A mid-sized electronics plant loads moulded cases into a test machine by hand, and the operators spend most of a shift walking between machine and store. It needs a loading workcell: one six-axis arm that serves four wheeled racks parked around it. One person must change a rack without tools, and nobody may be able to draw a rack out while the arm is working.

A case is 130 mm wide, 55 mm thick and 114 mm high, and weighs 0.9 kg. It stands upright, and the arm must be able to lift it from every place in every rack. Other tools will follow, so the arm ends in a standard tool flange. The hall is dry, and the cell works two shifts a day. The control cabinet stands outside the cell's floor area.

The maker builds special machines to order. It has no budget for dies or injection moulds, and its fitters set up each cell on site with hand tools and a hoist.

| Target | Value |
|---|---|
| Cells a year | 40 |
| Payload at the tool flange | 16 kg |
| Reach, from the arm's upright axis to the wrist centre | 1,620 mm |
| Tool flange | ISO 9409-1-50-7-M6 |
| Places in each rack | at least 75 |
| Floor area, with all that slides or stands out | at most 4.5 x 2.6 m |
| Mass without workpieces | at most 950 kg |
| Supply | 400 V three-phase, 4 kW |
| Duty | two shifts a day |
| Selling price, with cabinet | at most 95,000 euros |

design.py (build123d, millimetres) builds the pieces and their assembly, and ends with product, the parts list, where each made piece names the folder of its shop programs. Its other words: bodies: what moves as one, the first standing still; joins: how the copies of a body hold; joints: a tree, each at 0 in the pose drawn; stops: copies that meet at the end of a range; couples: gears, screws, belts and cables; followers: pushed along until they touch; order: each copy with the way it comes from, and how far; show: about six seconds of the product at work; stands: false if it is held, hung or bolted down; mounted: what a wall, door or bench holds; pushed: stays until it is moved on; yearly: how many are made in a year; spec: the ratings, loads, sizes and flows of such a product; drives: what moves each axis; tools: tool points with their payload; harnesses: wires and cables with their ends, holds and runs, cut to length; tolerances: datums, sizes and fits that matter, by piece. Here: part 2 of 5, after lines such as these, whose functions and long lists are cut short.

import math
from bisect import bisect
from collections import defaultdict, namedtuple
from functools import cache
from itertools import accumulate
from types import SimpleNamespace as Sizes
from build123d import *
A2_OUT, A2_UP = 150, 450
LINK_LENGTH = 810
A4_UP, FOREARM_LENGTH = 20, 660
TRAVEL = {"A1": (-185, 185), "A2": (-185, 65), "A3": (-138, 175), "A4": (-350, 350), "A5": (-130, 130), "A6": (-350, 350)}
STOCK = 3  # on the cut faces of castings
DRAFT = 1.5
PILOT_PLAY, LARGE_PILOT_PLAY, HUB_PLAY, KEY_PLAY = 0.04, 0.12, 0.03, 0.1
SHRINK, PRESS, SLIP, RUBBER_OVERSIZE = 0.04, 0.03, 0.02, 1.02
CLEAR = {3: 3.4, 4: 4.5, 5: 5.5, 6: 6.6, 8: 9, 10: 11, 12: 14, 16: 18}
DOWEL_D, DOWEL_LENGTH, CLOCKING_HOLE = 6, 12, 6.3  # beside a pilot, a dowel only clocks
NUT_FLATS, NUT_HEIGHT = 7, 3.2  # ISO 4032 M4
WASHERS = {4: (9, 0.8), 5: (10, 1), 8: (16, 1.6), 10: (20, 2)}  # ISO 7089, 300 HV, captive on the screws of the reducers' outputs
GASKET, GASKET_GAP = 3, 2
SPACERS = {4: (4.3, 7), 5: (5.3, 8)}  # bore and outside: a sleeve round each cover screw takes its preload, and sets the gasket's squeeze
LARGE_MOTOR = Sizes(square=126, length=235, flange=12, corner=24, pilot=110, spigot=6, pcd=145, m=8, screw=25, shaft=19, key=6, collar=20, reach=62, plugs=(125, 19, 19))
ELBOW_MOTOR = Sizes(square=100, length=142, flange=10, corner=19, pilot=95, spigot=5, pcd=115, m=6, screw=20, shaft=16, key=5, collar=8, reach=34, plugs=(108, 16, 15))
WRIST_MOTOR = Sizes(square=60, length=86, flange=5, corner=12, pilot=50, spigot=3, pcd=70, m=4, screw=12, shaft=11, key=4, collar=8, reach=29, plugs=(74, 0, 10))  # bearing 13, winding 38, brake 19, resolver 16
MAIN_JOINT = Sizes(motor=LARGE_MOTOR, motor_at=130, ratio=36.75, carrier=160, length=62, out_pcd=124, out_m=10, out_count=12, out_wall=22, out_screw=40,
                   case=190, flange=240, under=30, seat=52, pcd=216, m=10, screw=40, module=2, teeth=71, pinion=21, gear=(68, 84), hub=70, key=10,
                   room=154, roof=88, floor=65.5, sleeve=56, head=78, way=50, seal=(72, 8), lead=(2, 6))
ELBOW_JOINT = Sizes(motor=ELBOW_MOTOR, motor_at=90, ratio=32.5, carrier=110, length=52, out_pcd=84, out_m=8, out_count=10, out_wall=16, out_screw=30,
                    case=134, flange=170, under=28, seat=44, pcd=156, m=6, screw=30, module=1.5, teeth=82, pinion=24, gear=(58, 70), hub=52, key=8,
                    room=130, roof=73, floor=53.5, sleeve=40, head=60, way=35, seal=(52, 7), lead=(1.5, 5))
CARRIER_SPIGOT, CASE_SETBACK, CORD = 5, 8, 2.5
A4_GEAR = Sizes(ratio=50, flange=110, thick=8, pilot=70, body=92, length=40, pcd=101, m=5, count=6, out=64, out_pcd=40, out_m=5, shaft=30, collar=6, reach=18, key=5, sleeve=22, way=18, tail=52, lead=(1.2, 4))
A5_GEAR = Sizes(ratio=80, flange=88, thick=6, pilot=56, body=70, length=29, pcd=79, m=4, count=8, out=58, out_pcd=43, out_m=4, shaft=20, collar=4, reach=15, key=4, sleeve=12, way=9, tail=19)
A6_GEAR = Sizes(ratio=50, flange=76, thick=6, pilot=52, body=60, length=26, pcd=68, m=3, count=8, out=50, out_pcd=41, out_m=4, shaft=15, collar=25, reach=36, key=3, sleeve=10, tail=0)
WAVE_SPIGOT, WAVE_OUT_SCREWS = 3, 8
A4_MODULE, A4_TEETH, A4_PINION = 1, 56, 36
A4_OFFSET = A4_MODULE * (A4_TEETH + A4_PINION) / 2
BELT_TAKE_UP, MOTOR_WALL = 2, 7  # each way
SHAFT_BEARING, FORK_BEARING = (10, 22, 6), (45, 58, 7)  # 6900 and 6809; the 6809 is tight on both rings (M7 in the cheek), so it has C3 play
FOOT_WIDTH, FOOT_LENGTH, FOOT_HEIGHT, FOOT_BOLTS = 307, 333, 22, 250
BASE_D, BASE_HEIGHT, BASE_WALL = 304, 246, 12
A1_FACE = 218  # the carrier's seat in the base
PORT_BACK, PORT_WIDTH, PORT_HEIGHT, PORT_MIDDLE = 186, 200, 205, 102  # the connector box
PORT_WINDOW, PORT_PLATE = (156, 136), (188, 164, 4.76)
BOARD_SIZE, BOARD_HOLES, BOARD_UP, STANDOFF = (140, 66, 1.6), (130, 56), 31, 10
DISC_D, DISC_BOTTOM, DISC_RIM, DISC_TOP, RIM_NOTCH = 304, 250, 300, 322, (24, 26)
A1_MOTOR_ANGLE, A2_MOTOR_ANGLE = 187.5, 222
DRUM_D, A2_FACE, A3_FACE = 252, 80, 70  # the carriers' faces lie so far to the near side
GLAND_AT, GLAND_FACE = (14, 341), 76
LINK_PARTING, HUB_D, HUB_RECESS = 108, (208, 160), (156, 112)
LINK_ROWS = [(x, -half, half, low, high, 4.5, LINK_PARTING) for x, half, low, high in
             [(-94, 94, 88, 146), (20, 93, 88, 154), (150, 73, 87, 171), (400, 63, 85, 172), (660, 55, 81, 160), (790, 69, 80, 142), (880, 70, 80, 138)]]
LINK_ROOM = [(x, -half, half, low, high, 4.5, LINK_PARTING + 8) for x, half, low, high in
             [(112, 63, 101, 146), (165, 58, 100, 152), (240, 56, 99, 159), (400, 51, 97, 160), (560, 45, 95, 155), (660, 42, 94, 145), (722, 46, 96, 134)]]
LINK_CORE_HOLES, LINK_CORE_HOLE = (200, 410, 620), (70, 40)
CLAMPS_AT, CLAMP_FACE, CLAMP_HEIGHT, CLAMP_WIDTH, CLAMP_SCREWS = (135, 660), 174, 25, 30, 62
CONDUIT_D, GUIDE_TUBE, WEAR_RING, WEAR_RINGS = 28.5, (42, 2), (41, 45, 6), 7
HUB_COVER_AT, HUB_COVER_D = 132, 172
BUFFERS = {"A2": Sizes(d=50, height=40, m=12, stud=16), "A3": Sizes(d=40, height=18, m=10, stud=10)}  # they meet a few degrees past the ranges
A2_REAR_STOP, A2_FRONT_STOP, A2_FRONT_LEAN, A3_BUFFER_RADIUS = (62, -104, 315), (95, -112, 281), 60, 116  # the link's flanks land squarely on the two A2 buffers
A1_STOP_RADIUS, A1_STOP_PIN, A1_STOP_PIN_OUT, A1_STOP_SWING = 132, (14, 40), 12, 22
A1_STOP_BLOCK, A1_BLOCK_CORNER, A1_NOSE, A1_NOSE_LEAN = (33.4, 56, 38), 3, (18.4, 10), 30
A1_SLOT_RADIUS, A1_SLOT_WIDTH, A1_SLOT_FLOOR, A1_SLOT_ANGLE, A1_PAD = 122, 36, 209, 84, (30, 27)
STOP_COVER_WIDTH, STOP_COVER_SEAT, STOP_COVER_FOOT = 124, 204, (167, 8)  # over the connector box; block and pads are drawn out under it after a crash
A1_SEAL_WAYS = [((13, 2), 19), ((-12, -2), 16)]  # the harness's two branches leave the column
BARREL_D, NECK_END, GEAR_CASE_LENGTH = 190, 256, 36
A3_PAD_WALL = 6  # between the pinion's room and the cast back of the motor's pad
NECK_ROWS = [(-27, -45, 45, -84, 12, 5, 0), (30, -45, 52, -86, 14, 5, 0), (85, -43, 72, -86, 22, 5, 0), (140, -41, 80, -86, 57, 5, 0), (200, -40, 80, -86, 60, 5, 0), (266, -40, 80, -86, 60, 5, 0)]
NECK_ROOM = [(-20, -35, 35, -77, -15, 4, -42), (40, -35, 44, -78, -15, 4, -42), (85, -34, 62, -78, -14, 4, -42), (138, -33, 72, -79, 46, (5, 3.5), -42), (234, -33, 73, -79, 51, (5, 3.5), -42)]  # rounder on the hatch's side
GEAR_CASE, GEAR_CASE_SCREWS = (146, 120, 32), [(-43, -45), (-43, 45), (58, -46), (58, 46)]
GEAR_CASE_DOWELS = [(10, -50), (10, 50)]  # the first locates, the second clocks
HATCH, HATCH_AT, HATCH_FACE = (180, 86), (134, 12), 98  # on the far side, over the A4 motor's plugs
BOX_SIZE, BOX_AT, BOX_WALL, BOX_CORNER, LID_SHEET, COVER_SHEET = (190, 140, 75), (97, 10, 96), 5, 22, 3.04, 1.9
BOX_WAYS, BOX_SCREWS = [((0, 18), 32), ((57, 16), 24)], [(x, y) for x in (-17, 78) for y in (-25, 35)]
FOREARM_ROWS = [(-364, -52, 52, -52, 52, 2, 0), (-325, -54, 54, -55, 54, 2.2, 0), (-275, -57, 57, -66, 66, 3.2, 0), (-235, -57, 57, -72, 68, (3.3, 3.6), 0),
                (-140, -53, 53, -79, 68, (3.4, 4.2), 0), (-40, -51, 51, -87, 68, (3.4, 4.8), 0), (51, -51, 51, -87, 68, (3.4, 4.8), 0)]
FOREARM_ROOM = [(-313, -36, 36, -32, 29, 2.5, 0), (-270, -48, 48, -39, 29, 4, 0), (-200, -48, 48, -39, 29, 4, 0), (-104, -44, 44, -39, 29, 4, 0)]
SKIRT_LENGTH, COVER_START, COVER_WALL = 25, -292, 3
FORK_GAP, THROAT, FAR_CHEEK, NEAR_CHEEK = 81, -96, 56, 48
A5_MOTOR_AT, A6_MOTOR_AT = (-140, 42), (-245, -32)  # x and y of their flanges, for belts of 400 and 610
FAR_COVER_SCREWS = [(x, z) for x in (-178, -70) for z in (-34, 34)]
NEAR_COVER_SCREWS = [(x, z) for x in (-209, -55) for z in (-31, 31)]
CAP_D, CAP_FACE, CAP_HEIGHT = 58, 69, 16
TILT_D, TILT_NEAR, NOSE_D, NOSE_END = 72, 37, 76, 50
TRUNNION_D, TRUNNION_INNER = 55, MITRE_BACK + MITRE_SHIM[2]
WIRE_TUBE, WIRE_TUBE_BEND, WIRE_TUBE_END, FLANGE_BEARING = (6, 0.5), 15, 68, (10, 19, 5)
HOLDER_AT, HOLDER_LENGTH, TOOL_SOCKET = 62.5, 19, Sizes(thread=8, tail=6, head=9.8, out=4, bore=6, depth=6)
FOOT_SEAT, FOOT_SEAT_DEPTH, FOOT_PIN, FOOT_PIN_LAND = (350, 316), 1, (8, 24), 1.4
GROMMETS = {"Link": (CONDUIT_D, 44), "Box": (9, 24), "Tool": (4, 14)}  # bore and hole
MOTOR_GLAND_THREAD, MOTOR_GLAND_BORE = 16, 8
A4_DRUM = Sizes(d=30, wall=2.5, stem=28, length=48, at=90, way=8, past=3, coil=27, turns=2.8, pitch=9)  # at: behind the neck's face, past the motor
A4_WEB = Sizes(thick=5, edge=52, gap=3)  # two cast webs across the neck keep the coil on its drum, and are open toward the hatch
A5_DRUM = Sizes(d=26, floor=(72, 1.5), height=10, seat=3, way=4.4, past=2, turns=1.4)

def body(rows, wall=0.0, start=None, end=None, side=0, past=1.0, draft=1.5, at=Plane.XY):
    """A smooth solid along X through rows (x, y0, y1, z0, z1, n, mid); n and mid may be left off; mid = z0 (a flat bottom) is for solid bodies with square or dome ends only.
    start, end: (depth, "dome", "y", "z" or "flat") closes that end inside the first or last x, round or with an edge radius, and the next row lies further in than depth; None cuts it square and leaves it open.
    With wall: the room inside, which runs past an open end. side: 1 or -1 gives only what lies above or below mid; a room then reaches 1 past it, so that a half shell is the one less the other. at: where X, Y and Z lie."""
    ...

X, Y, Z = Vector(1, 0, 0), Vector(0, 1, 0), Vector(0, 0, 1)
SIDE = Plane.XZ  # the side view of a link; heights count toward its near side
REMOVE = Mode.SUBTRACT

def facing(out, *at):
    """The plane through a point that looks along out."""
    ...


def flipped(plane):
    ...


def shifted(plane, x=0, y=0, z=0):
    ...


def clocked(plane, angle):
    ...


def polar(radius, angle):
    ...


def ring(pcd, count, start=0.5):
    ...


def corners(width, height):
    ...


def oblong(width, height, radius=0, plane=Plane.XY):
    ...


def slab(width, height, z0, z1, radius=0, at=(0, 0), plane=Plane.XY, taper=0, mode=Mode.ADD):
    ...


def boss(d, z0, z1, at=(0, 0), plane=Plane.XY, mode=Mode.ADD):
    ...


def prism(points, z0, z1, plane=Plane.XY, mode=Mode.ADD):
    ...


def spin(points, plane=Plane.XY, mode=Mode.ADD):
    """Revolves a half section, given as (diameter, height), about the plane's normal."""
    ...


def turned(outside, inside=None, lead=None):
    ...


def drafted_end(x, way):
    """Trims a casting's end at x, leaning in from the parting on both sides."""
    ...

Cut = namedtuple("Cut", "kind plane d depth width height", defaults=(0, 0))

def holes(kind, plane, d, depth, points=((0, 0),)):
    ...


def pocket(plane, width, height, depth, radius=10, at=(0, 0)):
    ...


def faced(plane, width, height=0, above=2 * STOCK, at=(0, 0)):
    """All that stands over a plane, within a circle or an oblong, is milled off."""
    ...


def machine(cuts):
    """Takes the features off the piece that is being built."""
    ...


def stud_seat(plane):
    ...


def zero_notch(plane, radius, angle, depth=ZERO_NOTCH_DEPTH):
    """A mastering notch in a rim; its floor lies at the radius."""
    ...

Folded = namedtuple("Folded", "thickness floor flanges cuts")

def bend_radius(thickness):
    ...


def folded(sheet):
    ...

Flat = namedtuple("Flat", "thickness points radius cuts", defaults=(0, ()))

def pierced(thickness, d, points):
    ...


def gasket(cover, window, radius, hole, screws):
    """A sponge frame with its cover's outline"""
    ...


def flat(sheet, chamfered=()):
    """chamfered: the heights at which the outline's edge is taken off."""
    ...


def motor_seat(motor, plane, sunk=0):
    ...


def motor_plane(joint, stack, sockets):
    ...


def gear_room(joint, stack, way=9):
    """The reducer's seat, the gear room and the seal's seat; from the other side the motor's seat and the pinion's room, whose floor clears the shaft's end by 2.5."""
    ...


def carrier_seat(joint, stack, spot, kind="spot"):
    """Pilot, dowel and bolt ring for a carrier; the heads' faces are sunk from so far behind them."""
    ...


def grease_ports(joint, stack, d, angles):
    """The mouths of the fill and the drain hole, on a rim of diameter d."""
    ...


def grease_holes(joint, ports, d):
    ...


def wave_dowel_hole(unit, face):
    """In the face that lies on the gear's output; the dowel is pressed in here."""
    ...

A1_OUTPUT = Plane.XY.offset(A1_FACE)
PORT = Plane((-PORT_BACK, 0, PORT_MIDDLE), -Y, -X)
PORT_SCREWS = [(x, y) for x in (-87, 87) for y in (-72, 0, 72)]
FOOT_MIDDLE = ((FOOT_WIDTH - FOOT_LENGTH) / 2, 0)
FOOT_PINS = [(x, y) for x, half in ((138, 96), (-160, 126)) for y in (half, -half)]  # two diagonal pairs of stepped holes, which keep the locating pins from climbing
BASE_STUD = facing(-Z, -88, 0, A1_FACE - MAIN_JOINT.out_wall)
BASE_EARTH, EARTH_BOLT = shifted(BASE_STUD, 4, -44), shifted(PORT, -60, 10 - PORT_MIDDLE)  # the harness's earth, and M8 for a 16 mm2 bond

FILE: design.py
BASE_TOP, RIM_BORE, STOP_COVER_SCREWS = Plane.XY.offset(BASE_HEIGHT), 2 * A1_STOP_RADIUS + A1_STOP_PIN[0] + 3, [(-159, -48), (-159, 48)]
BASE_CUTS = [*faced(flipped(Plane.XY), FOOT_LENGTH + 50, FOOT_WIDTH + 30, at=FOOT_MIDDLE),
             *faced(BASE_TOP, BASE_D + 20),
             *faced(A1_OUTPUT.offset(CARRIER_SPIGOT), MAIN_JOINT.case + 10),
             *carrier_seat(MAIN_JOINT, A1_OUTPUT, 2 * STOCK),
             *holes("seat", A1_OUTPUT, 70, MAIN_JOINT.out_wall + 2 * STOCK),
             *holes("drill", flipped(Plane.XY), CLEAR[16], FOOT_HEIGHT + 2, corners(FOOT_BOLTS, FOOT_BOLTS)),
             *holes("ream", flipped(Plane.XY), FOOT_PIN[0] + HUB_PLAY, FOOT_PIN[1] / 2 + 2, FOOT_PINS), *holes("drill", flipped(Plane.XY), 7, FOOT_HEIGHT + 2, FOOT_PINS),
             *holes("pocket", BASE_TOP, RIM_BORE, A1_STOP_PIN_OUT),
             Cut("arc", clocked(BASE_TOP, 180).offset(-A1_STOP_PIN_OUT), A1_SLOT_WIDTH, BASE_HEIGHT - A1_STOP_PIN_OUT - A1_SLOT_FLOOR, A1_SLOT_RADIUS, A1_SLOT_ANGLE),
             *pocket(BASE_TOP, 70, STOP_COVER_WIDTH + 1, BASE_HEIGHT - A1_SLOT_FLOOR, at=(-145, 0)), *holes("tap", Plane.XY.offset(STOP_COVER_SEAT), 5, 10, STOP_COVER_SCREWS),
             *faced(Plane.XY.offset(STOP_COVER_SEAT), 30, STOP_COVER_WIDTH + 22, at=(-BASE_D / 2 - 13, 0)),
             *zero_notch(BASE_TOP, BASE_D / 2 - 9, 0),
             *holes("spot", BASE_EARTH.offset(5), 30, 5), *holes("tap", BASE_EARTH, 4, 7), *holes("tap", EARTH_BOLT, 8, 14),
             *holes("spot", Plane.XY.offset(FOOT_HEIGHT + 2), 32, 4, corners(FOOT_BOLTS, FOOT_BOLTS)),
             *faced(PORT, PORT_WIDTH + 30, PORT_HEIGHT + 30, 10),
             *holes("tap", PORT, 5, 11, PORT_SCREWS), *stud_seat(BASE_STUD)]
BASE_CLAMPING = holes("drill", A1_OUTPUT.offset(CARRIER_SPIGOT + STOCK), 7, 36, ring(184, 6, 0.25))  # to hold it on the mill


@cache
def base_skin():
    with BuildPart() as skin:
        slab(FOOT_LENGTH, FOOT_WIDTH, -STOCK, FOOT_HEIGHT, 30, FOOT_MIDDLE, taper=DRAFT)
        deck, top = A1_FACE + CARRIER_SPIGOT + STOCK, BASE_HEIGHT + STOCK
        spin([(0, 10), (BASE_D, 10), (BASE_D - 10, top), (BASE_D - 34, top), (BASE_D - 36, deck + 4), (BASE_D - 44, deck), (0, deck)])
        # connector box, with a sloping shoulder
        loft([oblong(back - 100, width, 8, Plane.XY.offset(z).shift_origin((-50 - back / 2, 0, z)))
              for back, width, z in ((PORT_BACK + 6, PORT_WIDTH + 8, -STOCK), (PORT_BACK + 2, PORT_WIDTH, PORT_HEIGHT - 17), (PORT_BACK - 18, PORT_WIDTH - 4, PORT_HEIGHT))], ruled=True)
    return skin.part


@cache
def base_room():
    with BuildPart() as room:
        bore, roof = BASE_D - 2 * BASE_WALL, A1_FACE - MAIN_JOINT.out_wall - 2
        spin([(0, -STOCK), (bore, -STOCK), (bore - 8, roof - 12), (bore - 32, roof), (0, roof)])
        slab(*PORT_WINDOW, -100, 10, 12, plane=PORT)
    return room.part


def make_base():
    with BuildPart() as base:
        add(base_skin())
        add(base_room(), mode=REMOVE)
        machine(BASE_CUTS + BASE_CLAMPING)
    return base.part


A1_PAD_END = A1_SLOT_ANGLE + math.degrees((A1_SLOT_WIDTH - A1_PAD[0]) / 2 / A1_SLOT_RADIUS)
STOP_BLOCK_CUTS = pocket(Plane.XY.offset(A1_STOP_BLOCK[2]), A1_STOP_BLOCK[0], A1_STOP_BLOCK[1] + 24, A1_NOSE[1], at=(-A1_NOSE[0], 0))


def make_stop_block():
    """The reducer's screws pass over its step. The ends of its nose lean, so that the pin holds it down on the slot's floor and it cannot tip."""
    width, length, height = A1_STOP_BLOCK
    lean = A1_NOSE[1] * math.tan(math.radians(A1_NOSE_LEAN))
    with BuildPart() as block:
        slab(width, length, 0, height, A1_BLOCK_CORNER)
        machine(STOP_BLOCK_CUTS)
        for s in (1, -1):
            prism([(s * length / 2, height - A1_NOSE[1]), (s * length / 2, height), (s * (length / 2 - lean), height)], -width, width, Plane.YZ, REMOVE)
    return block.part


@cache
def make_stop_pad():
    """Its round end lies in the slot's, and its flat one is square to the block. Turned over, it serves the other side."""
    width, height = A1_PAD
    with BuildPart() as pad:
        with BuildSketch():
            with BuildLine(mode=Mode.PRIVATE) as middle:
                CenterArc((0, 0), A1_SLOT_RADIUS, A1_STOP_SWING, A1_PAD_END - A1_STOP_SWING)
            SlotArc(middle.line.edge(), width)
        extrude(amount=height, dir=Z)
        slab(2 * A1_SLOT_WIDTH, A1_STOP_BLOCK[1], 0, height, at=(A1_SLOT_RADIUS, 0), plane=clocked(Plane.XY, A1_STOP_SWING), mode=REMOVE)
    return pad.part


def make_stop_cover():
    """It closes the window in the base's rim, and completes the slot's outer wall."""
    (back, foot), front, step = STOP_COVER_FOOT, A1_SLOT_RADIUS + 6, BASE_D / 2 - 1
    land = Plane.XY.offset(STOP_COVER_SEAT + foot)
    with BuildPart() as cover:
        prism([(-front, A1_SLOT_FLOOR + 0.2), (-front, BASE_HEIGHT), (4 - step, BASE_HEIGHT), (-step - 2, land.origin.Z), (-back, land.origin.Z), (-back, STOP_COVER_SEAT),
               (-step, STOP_COVER_SEAT), (-step, A1_SLOT_FLOOR + 0.2)], -STOP_COVER_WIDTH / 2, STOP_COVER_WIDTH / 2, SIDE)
        boss(2 * A1_SLOT_RADIUS + A1_SLOT_WIDTH, A1_SLOT_FLOOR, BASE_HEIGHT, mode=REMOVE)
        machine(holes("spot", land, CLEAR[5], foot, STOP_COVER_SCREWS))
    return cover.part


def make_hole_plug():
    """It closes one of the holes that held the base on the mill"""
    with BuildPart() as plug:
        hole = BASE_CLAMPING[0].d
        spin([(0, -7), (hole - 1, -7), (hole + 1, -5), (hole + 1, 0), (hole + 4, 0), (hole + 4, 1.5), (0, 1.5)])
    return plug.part


# The connector plate and what it carries
MOTOR_SOCKET_AT, MOTOR_SOCKET, MOTOR_SOCKET_SCREWS = (-21, -36), (86, 35), (103, 32)  # cut-out and holes of a bulkhead housing, size 16 B
ROUND_SOCKETS, ROUND_SOCKET_D = [(53, -19), (53, -51)], 20
EARTH_AT, EARTH_WASHER, EARTH_LUG = (18, -61), (4.3, 8, 0.5), 0.8
EARTH_BOLT_WASHER = (8.4, 15, 0.8)
BOARD_POSTS = [(x, y + BOARD_UP) for x, y in corners(*BOARD_HOLES)]
SOCKET_SCREWS = [(x + MOTOR_SOCKET_AT[0], y + MOTOR_SOCKET_AT[1]) for x, y in corners(*MOTOR_SOCKET_SCREWS)]
PLATE_FACE = Plane.XY.offset(PORT_PLATE[2])
CONNECTOR_PLATE = Flat(PORT_PLATE[2], corners(*PORT_PLATE[:2]), 6, [
    *pierced(PORT_PLATE[2], CLEAR[5], PORT_SCREWS), *pierced(PORT_PLATE[2], ROUND_SOCKET_D + 0.5, ROUND_SOCKETS),
    *pocket(PLATE_FACE, *MOTOR_SOCKET, PORT_PLATE[2], 3, MOTOR_SOCKET_AT),
    *pierced(PORT_PLATE[2], 4.2, BOARD_POSTS), *holes("tap", PLATE_FACE, 4, PORT_PLATE[2] + 2, [*SOCKET_SCREWS, EARTH_AT])])
PORT_GASKET = gasket(CONNECTOR_PLATE, PORT_WINDOW, 12, SPACERS[5][1], PORT_SCREWS)
RESOLVER_BOARD = Flat(BOARD_SIZE[2], corners(*BOARD_SIZE[:2]), 0, pierced(BOARD_SIZE[2], 3.2, corners(*BOARD_HOLES)))


def make_connector_plate():
    return flat(CONNECTOR_PLATE)


def make_port_gasket():
    return flat(PORT_GASKET)


def make_resolver_board():
    return flat(RESOLVER_BOARD)


@cache
def make_standoff():
    with BuildPart() as standoff:
        spin([(3, 0), (4.2, 0), (4.2, STANDOFF), (3, STANDOFF)])
    return standoff.part


def make_motor_socket():
    """A heavy-duty bulkhead housing, size 16 B, with its 40-pole insert and locking pegs."""
    width, height = MOTOR_SOCKET
    with BuildPart() as socket:
        slab(width + 27, height + 8, 0, 4, 4)
        slab(width + 4, height + 6, 4, 28, 5)
        slab(width - 2, height, 16, 28, 3, mode=REMOVE)
        slab(width - 2, height - 2, -14, 0, 3)
        for x in (-20, 20):
            boss(6, -height / 2 - 7, height / 2 + 7, (x, 14), SIDE)
        machine(pierced(4, CLEAR[4], corners(*MOTOR_SOCKET_SCREWS)))
    return socket.part


@cache
def make_round_socket(collar):
    """An M23 panel socket with an M20 x 1.5 tail."""
    with BuildPart() as socket:
        spin([(0, -12), (ROUND_SOCKET_D, -12), (ROUND_SOCKET_D, 0), (collar, 0), (collar, 6), (collar - 3, 9), (23, 9), (23, 18), (19, 18), (19, 12), (0, 12)])
    return socket.part


@cache
def make_lock_nut(thread, flats):
    with BuildPart() as nut:
        prism(ring(flats / math.cos(math.pi / 6), 6, 0), 0, 4)
        boss(thread, 0, 4, mode=REMOVE)
    return nut.part


# ---------------------------------------------------------------- Rotating column
A1_STACK = Plane((0, 0, A1_FACE), (*polar(1, A1_MOTOR_ANGLE), 0), Z)
A2_STACK = Plane((A2_OUT, -A2_FACE, A2_UP), (polar(1, A2_MOTOR_ANGLE)[0], 0, polar(1, A2_MOTOR_ANGLE)[1]), Y)
A1_MOTOR, A2_MOTOR = motor_plane(MAIN_JOINT, A1_STACK, -X), motor_plane(MAIN_JOINT, A2_STACK, -X)
A1_PORTS, A2_PORTS = grease_ports(MAIN_JOINT, A1_STACK, DISC_D - 2, (270 - A1_MOTOR_ANGLE, 90 - A1_MOTOR_ANGLE)), grease_ports(MAIN_JOINT, A2_STACK, DRUM_D, (135, 255))
GLAND_SEAT, GLAND_SCREWS = shifted(SIDE, *GLAND_AT, GLAND_FACE), [(-72, -6), (-100, -6)]
PAD_BACK, PAD_RECESS = facing(-X, A1_MOTOR.origin + (-LARGE_MOTOR.square / 2 - 5, 0, -22)), (64, 28, 4)
RIM_NOTCHES = [polar(DISC_D / 2, a) for a in range(-130, 131, 20) if a != 50]  # seen from below; none under the buffers' lug
COLUMN_STUD, A1_STOP_SEAT = Plane((-3, 40, DISC_TOP + 7), Y, Z), facing(-Z, A1_STOP_RADIUS, 0, DISC_BOTTOM)
A2_BUFFERS = [facing(Z, *A2_REAR_STOP), facing(Z.rotate(Axis.Y, A2_FRONT_LEAN), *A2_FRONT_STOP)]

COLUMN_CUTS = [*faced(facing(-Z, 0, 0, DISC_BOTTOM), DISC_D + 70),
               *holes("pocket", facing(-Z, 0, 0, DISC_BOTTOM), MAIN_JOINT.flange + 6, A1_FACE + MAIN_JOINT.seat - DISC_BOTTOM),
               *holes("pocket", facing(-Z, 0, 0, DISC_BOTTOM), *RIM_NOTCH, RIM_NOTCHES),
               *faced(A1_MOTOR, 150, 150), *gear_room(MAIN_JOINT, A1_STACK, 20), *stud_seat(COLUMN_STUD),
               *[cut for seat, spare, over in zip(A2_BUFFERS, (16, 2), (12, 42)) for cut in faced(seat, BUFFERS["A2"].d + spare, above=over) + holes("tap", seat, BUFFERS["A2"].m, 19)],
               *holes("ream", A1_STOP_SEAT, A1_STOP_PIN[0] - PRESS, A1_STOP_PIN[1] - A1_STOP_PIN_OUT + 1.5), *zero_notch(facing(-Z, 0, 0, DISC_BOTTOM), DISC_D / 2 - 4, 0),
               *faced(flipped(A2_STACK.offset(MAIN_JOINT.seat)), DRUM_D + 4),
               *faced(A2_MOTOR, 146, 138, at=(0, 5)), *gear_room(MAIN_JOINT, A2_STACK),
               *faced(GLAND_SEAT, 100, 40, at=(-75, 2)), *holes("tap", GLAND_SEAT, 5, 11, GLAND_SCREWS),
               *pocket(PAD_BACK, *PAD_RECESS, 7)]
COLUMN_CLAMPING = holes("drill", facing(-Z, 0, 0, DISC_BOTTOM), 7, 60, [polar(133, a) for a in (80, 100, 120, -80, -100, -120)])  # to hold it on the mill
COLUMN_PORTS = grease_holes(MAIN_JOINT, A1_PORTS, DISC_D) + grease_holes(MAIN_JOINT, A2_PORTS, DRUM_D)


def web_section(y, inset):
    """The web that carries the drum, seen from the side."""
    with BuildSketch(SIDE.offset(-y)) as web:
        Polygon((38 + inset, 280), (146 - inset, 280), (244 - 2 * inset, 378), (A2_OUT, A2_UP), (38 + inset, 420), align=None)
        fillet(web.vertices(), 10)
    return web.sketch


def buffer_lug():
    """The lug that carries the two A2 buffers, seen from the side."""
    with BuildSketch(SIDE) as lug:
        Polygon((31, 290), (59, 251), (123, 251), (81, 323), (31, 323), align=None)
        fillet(lug.vertices(), 5)
    return lug.sketch


@cache
def column_skin():
    """Parted on y = 0."""
    joint, pad = MAIN_JOINT, LARGE_MOTOR.square + 8
    with BuildPart() as skin:
        spin([(0, DISC_BOTTOM - 8), (DISC_D, DISC_BOTTOM - 8), (DISC_D, DISC_RIM - 20), (DISC_D - 2, DISC_RIM - 19), (DISC_D - 2, DISC_RIM + 2), (DISC_D - 10, DISC_RIM + 6),
              (228, DISC_RIM + 9), (216, DISC_RIM + 14), (160, DISC_RIM + 16), (150, DISC_TOP - 4), (0, DISC_TOP)])
        prism([(-160, -1.6), (-160, -20), (160, -20), (160, -1.6), (0, -5.8)], -160, 160, facing(X, 0, 0, DISC_BOTTOM), REMOVE)  # draft on the underside
        # A2 drum, with the gear room cast in
        face, drum = joint.seat - STOCK, facing(Y, *A2_STACK.origin)
        spin([(0, face), (DRUM_D - 2, face), (DRUM_D, A2_FACE), (DRUM_D - 1, A2_FACE + 12), (DRUM_D - 14, A2_FACE + 20), (150, A2_FACE + 34), (0, A2_FACE + 34)], drum)
        loft([web_section(-26, 2), web_section(0, 0), web_section(44, 14)], ruled=True)
        spin([(0, A2_FACE - 1), (joint.room - 12, A2_FACE - 1), (joint.room - 8, joint.length - 1), (joint.case - 10, joint.length - 1), (joint.case - 8, face), (0, face)], drum, REMOVE)
        slab(50, 24, 0, -50, 4, (COLUMN_STUD.origin.X, DISC_TOP - 2), SIDE, DRAFT)
        slab(76, 24, 0, 40, 4, (2, DISC_TOP - 7), SIDE, DRAFT)  # collar of the cable way
        extrude(buffer_lug(), 138, dir=-Y, taper=DRAFT)
        # motor pads
        slab(pad, pad + 20, 0, -A2_MOTOR.origin.Y - STOCK, 14, (A2_MOTOR.origin.X, A2_MOTOR.origin.Z - 10), SIDE, DRAFT)
        top = A1_MOTOR.origin.Z + STOCK + 2
        for reach in (GLAND_FACE + STOCK, -A1_MOTOR.origin.Y - pad / 2):
            slab(pad + 2, top - 278, 0, reach, 6, (A1_MOTOR.origin.X, (top + 278) / 2), SIDE, DRAFT)
            way = math.copysign(1, reach)
            slab(44, 16, reach + way, reach - 24 * way, 5, (A1_MOTOR.origin.X - 36, 319), SIDE, 2 * DRAFT, REMOVE)
    return skin.part


@cache
def column_room():
    joint = MAIN_JOINT
    with BuildPart() as room:
        spin([(0, 15), (joint.flange, 15), (joint.flange - 2, joint.seat - STOCK), (joint.room - 8, joint.seat - STOCK), (joint.room - 10, joint.roof - STOCK), (0, joint.roof - STOCK)], A1_OUTPUT)
        boss(45, joint.gear[0] - joint.motor_at, 10, plane=A1_MOTOR)
    return room.part


def make_column():
    with BuildPart() as column:
        add(column_skin())
        add(column_room(), mode=REMOVE)
        machine(COLUMN_CUTS + COLUMN_CLAMPING + COLUMN_PORTS)
    return column.part


def make_cable_seal():
    """A split rubber disc that closes the column's cable way; the harness twists in its two lips"""
    with BuildPart() as seal:
        hole = MAIN_JOINT.sleeve + 4
        spin([(0, 0), (RUBBER_OVERSIZE * hole, 0), (RUBBER_OVERSIZE * hole, 6), (hole - 1, 7), (hole - 7, 7), (hole - 7, 2), (0, 2)])
        for at, d in A1_SEAL_WAYS:
            boss(d, 0, 2, at, mode=REMOVE)
    return seal.part


GLAND_THREAD = 32
GLAND_PLATE = Flat(3.04, [(21, 21), (-24, 21), (-44, 5), (-110, 5), (-110, -16), (-44, -16), (-24, -21), (21, -21)], 4,
                   pierced(3.04, GLAND_THREAD + 0.5, [(0, 0)]) + pierced(3.04, CLEAR[5], GLAND_SCREWS))


def make_gland_plate():
    return flat(GLAND_PLATE)


def make_conduit_gland():
    with BuildPart() as gland:
        turned([(GLAND_THREAD, -9, 0), (36, 0, 14)], [(CONDUIT_D, -9, 14)])
    return gland.part


# ---------------------------------------------------------------- Link
A2_OUTPUT, A3_OUTPUT = facing(Y, 0, -A2_FACE, 0), facing(Y, LINK_LENGTH, -A3_FACE, 0)
A3_RECESS, LINK_BUFFER = flipped(A3_OUTPUT.offset(-ELBOW_JOINT.out_wall)), shifted(A3_OUTPUT, -A3_BUFFER_RADIUS, 0, -10)
LINK_EARTH, LINK_EARTH_WAY = shifted(A3_RECESS, 29), polar(18, 80)  # its wire leaves the harness inside, and comes back through the grommet
LINK_ENDS = dict(start=(LINK_ROWS[0][2], "z"), end=(LINK_ROWS[-1][2], "z"))
HUB_COVER_SEAT, HUB_COVER_SCREWS = SIDE.offset(HUB_COVER_AT), ring(36, 2)
CLAMP_SEATS = [shifted(SIDE, x, 0, CLAMP_FACE) for x in CLAMPS_AT]
CLAMP_HOLES = [(0, CLAMP_SCREWS / 2), (0, -CLAMP_SCREWS / 2)]
LINK_CUTS = [*faced(A2_OUTPUT.offset(CARRIER_SPIGOT), HUB_D[0] + 10), *faced(A3_OUTPUT.offset(CARRIER_SPIGOT), HUB_D[1] + 10),
             *faced(HUB_COVER_SEAT, HUB_COVER_D + 1, above=40), *holes("tap", HUB_COVER_SEAT, 4, 12, HUB_COVER_SCREWS),
             *carrier_seat(MAIN_JOINT, A2_OUTPUT, 14, "pocket"), *carrier_seat(ELBOW_JOINT, A3_OUTPUT, 0),
             *faced(A3_RECESS, HUB_RECESS[1] - 4, above=30), *holes("seat", A3_RECESS, GROMMETS["Link"][1], ELBOW_JOINT.out_wall + 1), *holes("tap", LINK_EARTH, 4, 7),
             *faced(LINK_BUFFER, BUFFERS["A3"].d + 10), *holes("tap", LINK_BUFFER, BUFFERS["A3"].m, 20),
             *zero_notch(A2_OUTPUT.offset(CARRIER_SPIGOT), HUB_D[0] / 2 - 5, 90), *zero_notch(A3_OUTPUT.offset(CARRIER_SPIGOT), HUB_D[1] / 2 - 5, 0),
             *[cut for seat in CLAMP_SEATS for cut in faced(seat, 50, 100) + holes("tap", seat, 6, 11, CLAMP_HOLES)]]
LINK_CLAMPING = holes("drill", SIDE.offset(CLAMP_FACE), 7, 30, [(x, 0) for x in LINK_CORE_HOLES])  # to hold it on the router


@cache
def link_skin():
    with BuildPart() as skin:
        add(body(LINK_ROWS, at=SIDE, **LINK_ENDS))
        for x, face, d, recess in zip((0, LINK_LENGTH), (A2_FACE, A3_FACE), HUB_D, HUB_RECESS):
            inner, floor = face - CARRIER_SPIGOT - STOCK, LINK_PARTING + 2
            hub = Plane((x, 0, 0), Z, -Y)
            spin([(0, inner), (d - 2, inner), (d, LINK_PARTING - 1), (d, LINK_PARTING + 1), (d - 1, LINK_PARTING + 8), (d - 8, LINK_PARTING + 12), (0, LINK_PARTING + 12)], hub)
            spin([(0, floor), (recess - 8, floor), (recess - 2, floor + 4), (recess + 4, 190), (0, 190)], hub, REMOVE)
        spin([(0, A2_FACE), (58, A2_FACE), (52, HUB_COVER_AT + STOCK), (0, HUB_COVER_AT + STOCK)], SIDE)  # boss for the hub cover
        spin([(0, -12), (BUFFERS["A3"].d + 4, -12), (BUFFERS["A3"].d + 2, STOCK), (0, STOCK)], LINK_BUFFER)
        for x in CLAMPS_AT:
            slab(CLAMP_WIDTH + 4, CLAMP_SCREWS + 20, 130, CLAMP_FACE + STOCK, 8, (x, 0), SIDE, DRAFT)
    return skin.part


@cache
def link_room():
    """With three core holes in the far wall"""
    with BuildPart() as room:
        add(body(LINK_ROOM, start=(10, "flat"), end=(10, "flat"), at=SIDE))
        for x in LINK_CORE_HOLES:
            slab(*LINK_CORE_HOLE, LINK_PARTING, 50, 16, (x, 0), SIDE, DRAFT)
    return room.part


def make_link():
    with BuildPart() as link:
        add(link_skin())
        add(link_room(), mode=REMOVE)
        machine(LINK_CUTS + LINK_CLAMPING)
    return link.part


HUB_COVER = Flat(COVER_SHEET, corners(HUB_COVER_D, HUB_COVER_D), HUB_COVER_D / 2, pierced(COVER_SHEET, CLEAR[4], HUB_COVER_SCREWS))


def make_hub_cover():
    with BuildPart() as cover:
        boss(HUB_COVER_D, 0, HUB_COVER.thickness)
        machine(HUB_COVER.cuts)
    return cover.part


TUBE_SOCKET = 6
GUIDE_TUBE_LENGTH = CLAMPS_AT[1] - CLAMPS_AT[0] - CLAMP_WIDTH + 2 * TUBE_SOCKET - 0.6


@cache
def make_conduit_clamp():
    """A conduit holder, size 23, with a socket for the guide tube in each side."""
    with BuildPart() as clamp:
        slab(CLAMP_WIDTH, CLAMP_SCREWS + 14, 0, 7, 5)
        slab(CLAMP_WIDTH, 36, 7, CLAMP_HEIGHT)
        eye, half, tube = facing(X, 0, 0, CLAMP_HEIGHT), CLAMP_WIDTH / 2, GUIDE_TUBE[0] + 0.1
        boss(49, -half, half, plane=eye)
        spin([(0, -half), (tube, -half), (tube, TUBE_SOCKET - half), (CONDUIT_D, TUBE_SOCKET - half), (CONDUIT_D, half - TUBE_SOCKET), (tube, half - TUBE_SOCKET), (tube, half), (0, half)], eye, REMOVE)
        machine(pierced(7, CLEAR[6], CLAMP_HOLES))
    return clamp.part


def make_guide_tube():
    with BuildPart() as tube:
        boss(GUIDE_TUBE[0], 0, GUIDE_TUBE_LENGTH)
        boss(GUIDE_TUBE[0] - 2 * GUIDE_TUBE[1], 0, GUIDE_TUBE_LENGTH, mode=REMOVE)
    return tube.part


# ---------------------------------------------------------------- Elbow housing
A3_STACK = Plane((0, -A3_FACE, 0), -X, Y)
A3_MOTOR = motor_plane(ELBOW_JOINT, A3_STACK, -Z)
A3_PORTS = grease_ports(ELBOW_JOINT, A3_STACK, BARREL_D, (75, 285))
NECK_FACE = facing(X, NECK_END, 0, A4_UP)
HATCH_SEAT = facing(Y, HATCH_AT[0], HATCH_FACE, HATCH_AT[1])
HATCH_SCREWS = [(x, y) for x in (-64, 0, 64) for y in (-37, 37)]
BOX_SEAT = facing(Z, *BOX_AT)
A3_GLAND_SEAT, ELBOW_STUD, MOTOR_STUD = facing(-Z, 106, 34, -39), facing(Y, 76, 13, 0), facing(Y, 10, 13, -76)
ELBOW_BUFFER = shifted(SIDE, *polar(A3_BUFFER_RADIUS, sum(TRAVEL["A3"]) / 2), A3_FACE - 10)
ELBOW_CUTS = [*faced(ELBOW_BUFFER, BUFFERS["A3"].d + 4), *holes("tap", ELBOW_BUFFER, BUFFERS["A3"].m, 12),
              *faced(flipped(A3_STACK.offset(ELBOW_JOINT.seat)), BARREL_D + 2, above=12),
              *faced(A3_MOTOR, 124, 114, at=(0, 6)), *gear_room(ELBOW_JOINT, A3_STACK),
              *faced(HATCH_SEAT, HATCH[0] + 20, HATCH[1] + 20), *holes("tap", HATCH_SEAT, 4, 8, HATCH_SCREWS), *stud_seat(ELBOW_STUD), *stud_seat(MOTOR_STUD), *faced(A3_GLAND_SEAT, 26),
              *faced(NECK_FACE, 170, 140, 8, (13, 0)), *holes("tap", NECK_FACE, 8, 15, GEAR_CASE_SCREWS),
              *holes("ream", NECK_FACE, DOWEL_D, DOWEL_LENGTH / 2 + 1.5, GEAR_CASE_DOWELS),
              *faced(BOX_SEAT, 140, 110, at=(30, 5)), *holes("tap", BOX_SEAT, 5, 12, BOX_SCREWS),
              *[cut for (at, d), depth in zip(BOX_WAYS, (40, 28)) for cut in holes("pocket", BOX_SEAT, d, depth, [at])]]
ELBOW_PORTS = grease_holes(ELBOW_JOINT, A3_PORTS, BARREL_D) + holes("fine", A3_GLAND_SEAT, MOTOR_GLAND_THREAD, 12)


@cache
def elbow_skin():
    """Parted on y = 0."""
    joint, pad = ELBOW_JOINT, ELBOW_MOTOR.square + 6
    with BuildPart() as skin:
        add(body(NECK_ROWS, start=(NECK_ROWS[0][2], "z"), at=SIDE))
        drafted_end(NECK_END + STOCK + 2, 1)
        face = joint.seat - STOCK
        spin([(0, face), (BARREL_D - 2, face), (BARREL_D, A3_FACE - 1), (BARREL_D, A3_FACE + 1), (BARREL_D - 1, A3_FACE + 9), (BARREL_D - 12, A3_FACE + 15), (0, A3_FACE + 15)], A3_STACK)
        for reach in (A3_FACE - joint.floor + A3_PAD_WALL, -A3_MOTOR.origin.Y - STOCK):
            slab(pad, pad, 0, reach, 14, (A3_MOTOR.origin.X + 1, 0), SIDE, DRAFT)
        spin([(0, face), (joint.room - 6, face), (joint.room - 10, A3_FACE - 1), (0, A3_FACE - 1)], A3_STACK, REMOVE)  # the gear room is cast in
        spin([(0, -45), (BUFFERS["A3"].d - 2, -45), (BUFFERS["A3"].d - 5, STOCK), (0, STOCK)], ELBOW_BUFFER)
        slab(HATCH[0] + 7, HATCH[1] + 7, -HATCH_FACE, STOCK, 24, plane=HATCH_SEAT, taper=DRAFT)
        loft([oblong(120 - less, 46 - less, 5, shifted(SIDE, 128, BOX_AT[2] - 18, z)) for less, z in ((3, -56), (0, -1), (0, 1), (2, 26))], ruled=True)  # the box's pad
    return skin.part


@cache
def elbow_room():
    with BuildPart() as room:
        add(body(NECK_ROOM, start=(30, "z"), end=(6, "flat"), at=SIDE))
        slab(102, 68, -40, 10, 8, (27, 0), NECK_FACE)
        slab(HATCH[0] - 24, HATCH[1] - 24, -24, 30, 14, plane=HATCH_SEAT, taper=DRAFT)
        webs = [1 - A4_WEB.thick - A4_DRUM.at - back for back in (A4_DRUM.length, 0)]
        for z in webs:
            slab(2 * A4_WEB.edge, BARREL_D, z, z + A4_WEB.thick, plane=NECK_FACE, mode=REMOVE)
        boss(A4_DRUM.d + 2 * A4_WEB.gap, webs[0] - 1, webs[1] + A4_WEB.thick + 1, plane=NECK_FACE)
    return room.part


def make_elbow_housing():
    with BuildPart() as housing:
        add(elbow_skin())
        add(elbow_room(), mode=REMOVE)
        machine(ELBOW_CUTS + ELBOW_PORTS)
    return housing.part


ELBOW_HATCH = Flat(COVER_SHEET, corners(*HATCH), 20, pierced(COVER_SHEET, CLEAR[4], HATCH_SCREWS))
HATCH_GASKET = gasket(ELBOW_HATCH, [size - 24 for size in HATCH], 14, SPACERS[4][1], HATCH_SCREWS)


def make_elbow_hatch():
    return flat(ELBOW_HATCH)


def make_hatch_gasket():
    return flat(HATCH_GASKET)


# The A4 gear case stands on the neck's face
GEAR_CASE_FRONT, GEAR_CASE_MIDDLE = Plane.XY.offset(GEAR_CASE_LENGTH), ((GEAR_CASE[0] - GEAR_CASE[1]) / 2, 0)
A4_MOTOR, A4_SEAL, A4_SEAL_AT = Plane((A4_OFFSET, 0, 0), X, -Z), (A4_GEAR.sleeve, 32, 7), 15
GEAR_CASE_CUTS = [*holes("seat", GEAR_CASE_FRONT, A4_GEAR.pilot, WAVE_SPIGOT),
                  *holes("pocket", GEAR_CASE_FRONT.offset(-WAVE_SPIGOT), 62, GEAR_CASE_LENGTH - WAVE_SPIGOT - A4_SEAL_AT),
                  *holes("seat", Plane.XY.offset(A4_SEAL_AT), *A4_SEAL[1:]),
                  *holes("pocket", Plane.XY.offset(A4_SEAL_AT - A4_SEAL[2]), A4_GEAR.sleeve + 3, A4_SEAL_AT - A4_SEAL[2] + 0.5),
                  *holes("tap", GEAR_CASE_FRONT, A4_GEAR.m, 14, ring(A4_GEAR.pcd, A4_GEAR.count)),
                  *holes("drill", GEAR_CASE_FRONT, CLEAR[8], GEAR_CASE_LENGTH, GEAR_CASE_SCREWS), *holes("spot", GEAR_CASE_FRONT, 14, 19, GEAR_CASE_SCREWS),
                  *holes("ream", flipped(Plane.XY), DOWEL_D, DOWEL_LENGTH / 2 + 1.5, GEAR_CASE_DOWELS[:1]),
                  *holes("drill", flipped(Plane.XY), DOWEL_D + 0.1, DOWEL_LENGTH / 2 + 1.5, GEAR_CASE_DOWELS[1:]),
                  *motor_seat(WRIST_MOTOR, A4_MOTOR), *holes("pocket", A4_MOTOR, A4_MODULE * (A4_PINION + 4), WRIST_MOTOR.reach + 1.5)]


def make_gear_case():
    with BuildPart() as case:
        slab(*GEAR_CASE[:2], 0, GEAR_CASE_LENGTH, GEAR_CASE[2], GEAR_CASE_MIDDLE)
        machine(GEAR_CASE_CUTS)
    return case.part


A4_DRUM_END = -A4_DRUM.at - A4_DRUM.length
A4_TIE_AT, A4_TIE_ANGLE = A4_DRUM_END + 9, -360 * A4_DRUM.turns
A4_WINDOW = (A4_TIE_AT - 4, A4_TIE_AT + 5)


def drum_way(drum, side, z0, z1):
    """A half circle that leads the wires from a little past a drum's axis onto its rim at +x, along the tangent."""
    radius = (drum.d + drum.way) / 4 + drum.past / 2
    with BuildSketch(Plane.XY.offset(z0)) as way:
        with BuildLine(mode=Mode.PRIVATE) as middle:
            CenterArc((radius - drum.past, 0), radius, 0, 180 * side)
        SlotArc(middle.line.edge(), drum.way + 0.2)
    extrude(way.sketch, z1 - z0, dir=Z, mode=REMOVE)


def make_a4_drum():
    """Its stem is bonded onto the sleeve's tail, and reaches past the motor. The harness comes out by a window, beside which it is tied"""
    drum, seat = A4_DRUM, GEAR_CASE_LENGTH - A4_GEAR.tail
    bore, hollow, front = A4_GEAR.sleeve + 0.1, drum.d - 2 * drum.wall, -drum.at
    with BuildPart() as piece:
        spin([(bore, -2), (drum.stem, -2), (drum.stem, front + 1), (drum.d, front), (drum.d, A4_DRUM_END),
              (hollow, A4_DRUM_END), (hollow, front - 18), (A4_GEAR.way, front), (A4_GEAR.way, seat), (bore, seat)])
        boss(drum.d - 1, A4_DRUM_END, A4_TIE_AT + 2)
        drum_way(drum, -1, *A4_WINDOW)
        slab(drum.way, 2 * drum.wall, *A4_WINDOW, at=(drum.way / 2, -drum.d / 2), mode=REMOVE)  # the window's two lips end blunt
        slab(drum.way, drum.way, A4_TIE_AT + 2, A4_WINDOW[1], at=(hollow / 2, -drum.way), mode=REMOVE)
        for z in (A4_TIE_AT - 5, A4_TIE_AT + 6):  # for the tie
            slab(8, 4, z, z + 2, at=(drum.d / 2 - 2, 0), mode=REMOVE)
        slab(2, 4, A4_DRUM_END, A4_TIE_AT + 6, at=(drum.d / 2 - 5, 0), mode=REMOVE)
    return piece.part


# The junction box: a tray in one piece, bedded in flange sealant, and a flat lid on a gasket.
TRAY_HEIGHT, BOX_INSIDE = BOX_SIZE[2] - LID_SHEET - GASKET_GAP, [size - 2 * BOX_WALL for size in BOX_SIZE[:2]]
BOX_RIM, BOX_UNDERSIDE, LID_SCREWS = Plane.XY.offset(TRAY_HEIGHT), flipped(Plane.XY), corners(BOX_SIZE[0] - 14, BOX_SIZE[1] - 14)
BOX_SOCKET = shifted(SIDE, 0, BOX_SIZE[2] / 2, BOX_SIZE[1] / 2)
PLUG_SEAT, PLUG_SCREWS, BOX_EARTH = facing(Z, 34, 18, BOX_WALL), [(-7, -32), (-7, 32)], facing(Z, -55, 18, BOX_WALL)
BOX_CUTS = [*pocket(BOX_RIM, *BOX_INSIDE, TRAY_HEIGHT - BOX_WALL, BOX_CORNER), *holes("tap", BOX_RIM, 4, 10, LID_SCREWS),
            *holes("drill", BOX_UNDERSIDE, CLEAR[5], BOX_WALL, [(x, -y) for x, y in BOX_SCREWS]),
            *[cut for (x, y), d in BOX_WAYS for cut in holes("pocket", BOX_UNDERSIDE, d + 4, BOX_WALL + 0.5, [(x, -y)])],
            *holes("tap", BOX_UNDERSIDE, 4, BOX_WALL + 2, [(BOX_EARTH.origin.X, -BOX_EARTH.origin.Y), *[(PLUG_SEAT.origin.X + x, -PLUG_SEAT.origin.Y - y) for x, y in PLUG_SCREWS]])]
BOX_PORTS = holes("drill", BOX_SOCKET, ROUND_SOCKET_D + 0.5, BOX_WALL + 1)
BOX_LID = Flat(LID_SHEET, corners(*BOX_SIZE[:2]), 4, pierced(LID_SHEET, CLEAR[4], LID_SCREWS))
BOX_GASKET = gasket(BOX_LID, BOX_INSIDE, BOX_CORNER, SPACERS[4][1], LID_SCREWS)


def make_box_tray():
    with BuildPart() as pan:
        slab(*BOX_SIZE[:2], 0, TRAY_HEIGHT, BOX_LID.radius)
        machine(BOX_CUTS + BOX_PORTS)
    return pan.part


def make_box_lid():
    return flat(BOX_LID)


def make_box_gasket():
    return flat(BOX_GASKET)


# The wrist's harness parts from the arm's at three Micro-Fit 3.0 pairs, pin to pin. Their panel housings snap into the windows of a bracket
PLUG_SHEET, MICRO_FIT_PITCH = 1.9, 3
PLUG_WALL = facing(X, bend_radius(PLUG_SHEET) + PLUG_SHEET, 0, 0)
BOX_PLUGS = {"power": (9, (-19, 34)), "signals": (11, (18, 34)), "tool": (4, (0, 48))}  # columns of two pins, and place
PLUG_BRACKET = Folded(PLUG_SHEET, (-14, 0, -42, 42), [(X, 84, [(1, 54)])], pierced(PLUG_SHEET, CLEAR[4], PLUG_SCREWS)
                      + [cut for columns, at in BOX_PLUGS.values() for cut in pocket(PLUG_WALL, MICRO_FIT_PITCH * columns + 1.2, 7.1, PLUG_SHEET, 0.2, at)])


def make_plug_bracket():
    return folded(PLUG_BRACKET)


# ---------------------------------------------------------------- Forearm; the origin is the wrist centre
FOREARM_SEAT = NECK_END + GEAR_CASE_LENGTH + A4_GEAR.length - FOREARM_LENGTH
FOREARM_BACK, FOREARM_FLANGE, FOREARM_WAY, THROAT_D = facing(-X, FOREARM_SEAT - SKIRT_LENGTH, 0, 0), 12, 30, 50
FAR_FACE, NEAR_FACE = facing(Y, 0, FAR_CHEEK, 0), SIDE.offset(NEAR_CHEEK)
A5_MOTOR, A6_MOTOR = Plane((*A5_MOTOR_AT, 0), -X, -Y), Plane((*A6_MOTOR_AT, 0), X, Y)
FOREARM_STUD, CHEEK_STUD, FORK_STUD = facing(Z, -205, -5, -47.7), shifted(FAR_FACE, -180, 20), clocked(shifted(FAR_FACE, -70), -20)
FOREARM_PORTS = holes("tap", flipped(FOREARM_STUD.offset(-10)), 6, 13)
FOREARM_END = dict(end=(FOREARM_ROWS[-1][0], "z"))


def wrist_motor_bay(motor, window, wall):
    """The window that a wrist motor goes in by, down to its seat. Its pilot, screws and nuts slide in slots, to tension the belt."""
    depth, thick = (window.origin - motor.origin).dot(window.z_dir), (wall.origin - motor.origin).dot(wall.z_dir)
    slide, screws = 2 * BELT_TAKE_UP, [(motor.origin.X + x, z) for x, z in ring(WRIST_MOTOR.pcd, 4)]
    return [*pocket(window, 90, 68, depth, at=(motor.origin.X + 11 * motor.x_dir.X, 0)),
            *pocket(wall, WRIST_MOTOR.pilot + slide, WRIST_MOTOR.pilot + 0.1, thick + STOCK + 1, 24, (motor.origin.X, 0)),
            *[cut for at in screws for cut in pocket(wall, 9 + slide, NUT_FLATS + 0.3, thick - MOTOR_WALL, 3.3, at) + pocket(wall, CLEAR[4] + slide, CLEAR[4], thick + 0.5, 2.1, at)]]

FOREARM_CUTS = [*[cut for face in (FAR_FACE, NEAR_FACE) for cut in faced(face, 360, 140, 20, (COVER_START + 180, 0))],
                *wrist_motor_bay(A5_MOTOR, NEAR_FACE, FAR_FACE), *wrist_motor_bay(A6_MOTOR, FAR_FACE, NEAR_FACE),
                *holes("pocket", FAR_FACE, A5_GEAR.flange + 1, A5_GEAR.thick), *holes("seat", FAR_FACE.offset(-A5_GEAR.thick), A5_GEAR.body, 11),
                *holes("tap", FAR_FACE.offset(-A5_GEAR.thick), A5_GEAR.m, 12, ring(A5_GEAR.pcd, A5_GEAR.count)),
                *holes("seat", NEAR_FACE, FORK_BEARING[1] - PRESS, 9),
                *holes("tap", FAR_FACE, 4, 9, FAR_COVER_SCREWS), *holes("tap", NEAR_FACE, 4, 10, NEAR_COVER_SCREWS),
                *holes("tap", CHEEK_STUD, 6, 9), *holes("tap", FORK_STUD, 6, 9),
                *zero_notch(NEAR_FACE, 44.5, 90, NEAR_CHEEK - FORK_GAP / 2 + 1), *zero_notch(FOREARM_BACK, A4_GEAR.body / 2 - 1, 0),
                *faced(FOREARM_BACK, 124), *holes("pocket", FOREARM_BACK, A4_GEAR.body + 3, SKIRT_LENGTH - WAVE_SPIGOT),
                *holes("seat", FOREARM_BACK.offset(WAVE_SPIGOT - SKIRT_LENGTH), A4_GEAR.out, WAVE_SPIGOT),
                *holes("pocket", FOREARM_BACK.offset(-SKIRT_LENGTH), FOREARM_WAY, FOREARM_FLANGE + 5), *wave_dowel_hole(A4_GEAR, FOREARM_BACK.offset(-SKIRT_LENGTH)),
                *holes("drill", FOREARM_BACK.offset(-SKIRT_LENGTH), CLEAR[A4_GEAR.out_m], FOREARM_FLANGE + 5, ring(A4_GEAR.out_pcd, WAVE_OUT_SCREWS)),
                *holes("back", FOREARM_BACK.offset(-SKIRT_LENGTH - FOREARM_FLANGE), A4_GEAR.out_pcd + WASHERS[A4_GEAR.out_m][0] + 0.6, 2 * STOCK),
                *holes("spot", facing(X, THROAT + 1, 0, 0), THROAT_D, 14)]


@cache
def forearm_body(wall=0.0):
    return body(FOREARM_ROWS, wall, at=SIDE, **FOREARM_END)


@cache
def forearm_skin():
    """Parted on y = 0. The covers complete its two sides."""
    with BuildPart() as skin:
        add(forearm_body())
        drafted_end(FOREARM_BACK.origin.X - STOCK - 1, -1)
        for y, way in ((FAR_CHEEK + STOCK, 1), (-NEAR_CHEEK - STOCK, -1)):
            prism([(COVER_START + 4, y), (100, y), (100, y + way * 50), (COVER_START, y + way * 50)], -100, 100, mode=REMOVE)
    return skin.part


@cache
def forearm_room():
    with BuildPart() as room:
        add(body(FOREARM_ROOM, start=(3, "flat"), end=(4, "flat"), at=SIDE))
        boss(THROAT_D - 2 * STOCK, THROAT - 20, THROAT + 1, plane=Plane.YZ)
        for reach in (FORK_GAP / 2, -FORK_GAP / 2):
            slab(180, 150, 0, reach, 4, (THROAT + 89, 0), SIDE, DRAFT)
    return room.part


def make_forearm():
    with BuildPart() as forearm:
        add(forearm_skin())
        add(forearm_room(), mode=REMOVE)
        machine(FOREARM_CUTS + FOREARM_PORTS)
    return forearm.part


COVER_LAND, CAP_SCREWS = 5, ring(44, 2, 0)


def belt_cover(face, screws, cap):
    with BuildPart() as room:
        add(forearm_body(COVER_WALL))
        slab(400, 200, -1, 60, at=(COVER_START + 200 + COVER_WALL, 0), plane=face, mode=Mode.INTERSECT)
        for x, z in screws:
            slab(13, 40, -2, 60, 6, (x, z + math.copysign(13.5, z)), face, mode=REMOVE)
    with BuildPart() as cover:
        add(forearm_body())
        slab(400, 200, 0, 60, at=(COVER_START + 200.5, 0), plane=face, mode=Mode.INTERSECT)
        if cap:
            boss(CAP_D, NEAR_CHEEK + 5, CAP_FACE, plane=SIDE)
        add(room.part, mode=REMOVE)
        machine(holes("spot", face.offset(60), 8.5, 60 - COVER_LAND, screws) + holes("spot", face.offset(COVER_LAND), CLEAR[4], COVER_LAND, screws))
        if cap:
            boss(CAP_D - 6, CAP_FACE - 6, CAP_FACE - 1, plane=SIDE)
            machine(holes("spot", SIDE.offset(CAP_FACE), 30, 7) + holes("spot", SIDE.offset(CAP_FACE), 4, 7, CAP_SCREWS))
    return cover.part


def make_far_cover():
    return belt_cover(FAR_FACE, FAR_COVER_SCREWS, cap=False)


def make_near_cover():
    return belt_cover(NEAR_FACE, NEAR_COVER_SCREWS, cap=True)


def make_wrist_cap():
    """Under it lies a hole through which the A6 pulley is seen"""
    with BuildPart() as cap:
        spin([(32, 0), (CAP_D, 0), (CAP_D, CAP_HEIGHT - 2), (CAP_D - 4, CAP_HEIGHT), (34, CAP_HEIGHT), (32, CAP_HEIGHT - 1.5), (0, CAP_HEIGHT - 1.5), (0, CAP_HEIGHT - 4.5), (32, CAP_HEIGHT - 4.5)])
        machine(holes("spot", Plane.XY.offset(CAP_HEIGHT), 6.5, CAP_HEIGHT - 8, CAP_SCREWS) + pierced(8, CLEAR[3], CAP_SCREWS))
    return cap.part


@cache
def make_insert():
    with BuildPart() as insert:
        spin([(3, 0), (4, 0), (4, -4), (3, -4)])
    return insert.part


def make_throat_plug():
    """It closes the hole through which the forearm's screws are driven"""
    with BuildPart() as plug:
        spin([(0, 0), (RUBBER_OVERSIZE * THROAT_D, 0), (RUBBER_OVERSIZE * THROAT_D, -6), (THROAT_D - 1, -7), (THROAT_D - 5, -7), (THROAT_D - 5, -2), (0, -2)])
    return plug.part


# ---------------------------------------------------------------- Tilt housing and tool flange
A5_STACK, A6_STACK = flipped(FAR_FACE), facing(X, NOSE_END, 0, 0)
TILT_SEAT, TILT_WALL = facing(Y, 0, FAR_CHEEK - A5_GEAR.length, 0), 4
TILT_CUTS = [*faced(TILT_SEAT.offset(WAVE_SPIGOT), TILT_D + 2, above=12), *holes("seat", TILT_SEAT.offset(WAVE_SPIGOT), A5_GEAR.out, WAVE_SPIGOT),
             *holes("drill", TILT_SEAT, WIRE_TUBE[0] + 0.3, TILT_WALL + 1), *wave_dowel_hole(A5_GEAR, TILT_SEAT), *zero_notch(SIDE.offset(TILT_NEAR), TILT_D / 2 - 5, 90),
             *holes("drill", TILT_SEAT, CLEAR[4], TILT_WALL + 1, ring(A5_GEAR.out_pcd, WAVE_OUT_SCREWS)),
             *faced(SIDE.offset(TILT_NEAR), TILT_D + 2, above=8), *holes("seat", SIDE.offset(TILT_NEAR), TRUNNION_D, TILT_NEAR - TRUNNION_INNER),
             *holes("pocket", SIDE.offset(TRUNNION_INNER), TRUNNION_D - 2.5, TRUNNION_INNER + TILT_SEAT.origin.Y - TILT_WALL),
             *faced(A6_STACK, NOSE_D + 20), *holes("seat", A6_STACK, A6_GEAR.pilot, WAVE_SPIGOT), *holes("pocket", A6_STACK.offset(-WAVE_SPIGOT), 41, 34),
             *holes("tap", A6_STACK, A6_GEAR.m, 7, ring(A6_GEAR.pcd, A6_GEAR.count))]


def round_the_barrel(radius, y, angles):
    return [facing(way := X.rotate(Axis.Y, angle), way * radius + Y * y) for angle in angles]


# The gear room is filled with grease. The trunnion's sealed bearings, the wire tube and the flange's sealed bearing close it
TILT_PLUGS, TRUNNION_SCREWS = round_the_barrel(TILT_D / 2, 4, (100, 260)), round_the_barrel(TILT_D / 2, -(TRUNNION_INNER + TILT_NEAR) / 2 + 1, (110, 250))
TILT_PORTS = [cut for m, planes in ((10, TILT_PLUGS), (5, TRUNNION_SCREWS)) for plane in planes for cut in holes("tap", plane, m, 14)]


@cache
def tilt_skin():
    with BuildPart() as skin:
        far = -TILT_SEAT.origin.Y - WAVE_SPIGOT - STOCK
        spin([(0, far), (TILT_D - 2, far), (TILT_D, 0), (TILT_D - 2.5, TILT_NEAR + STOCK), (0, TILT_NEAR + STOCK)], Plane((0, 0, 0), -X, -Y))
        spin([(0, 0), (54, 0), (64, 26), (NOSE_D, 38), (NOSE_D, NOSE_END + 8), (0, NOSE_END + 8)], Plane.YZ)
        drafted_end(NOSE_END + STOCK + 1, 1)
        spin([(0, 1), (TRUNNION_D - 17, 1), (TRUNNION_D - 11, 4), (TRUNNION_D - 7, TILT_NEAR + 2 * STOCK), (0, TILT_NEAR + 2 * STOCK)], SIDE, REMOVE)
    return skin.part


def make_tilt_housing():
    with BuildPart() as housing:
        add(tilt_skin())
        machine(TILT_CUTS + TILT_PORTS)
    return housing.part


def make_wire_tube():
    (d, wall), start = WIRE_TUBE, TILT_SEAT.origin.Y
    with BuildPart() as tube:
        with BuildLine():
            FilletPolyline((0, start), (0, 0), (WIRE_TUBE_END, 0), radius=WIRE_TUBE_BEND)
        with BuildSketch(TILT_SEAT):
            Circle(d / 2)
            Circle(d / 2 - wall, mode=REMOVE)
        sweep()
    return tube.part


SOCKET_HOLDER = ([(FLANGE_BEARING[0] - SLIP, 0, HOLDER_LENGTH)], [(WIRE_TUBE[0] + 0.1, 0, HOLDER_LENGTH)])
HOLDER_THREAD, TOOL_SOCKET_SEAT = holes("fine", Plane.XY.offset(HOLDER_LENGTH), TOOL_SOCKET.thread, TOOL_SOCKET.tail + 3), Plane.YZ.offset(HOLDER_AT + HOLDER_LENGTH)
A5_DRUM_SEAT, A5_TIE_ANGLE = FAR_FACE.offset(A5_GEAR.tail - A5_DRUM.seat), 360 * A5_DRUM.turns - 90


def make_socket_holder():
    with BuildPart() as holder:
        turned(*SOCKET_HOLDER)
        machine(HOLDER_THREAD)
    return holder.part


def make_tool_socket():
    """Keyed, with eight contacts and an M8 x 0.5 tail. Flange, bearing and A6 gear all pass over its head"""
    size = TOOL_SOCKET
    with BuildPart() as outlet:
        turned([(size.thread, -size.tail, 0), (size.head, 0, size.out)])
        boss(size.bore, size.out - size.depth, size.out, mode=REMOVE)
        slab(1.6, 1.5, size.out - 3, size.out, at=(size.bore / 2, 0), mode=REMOVE)
    return outlet.part
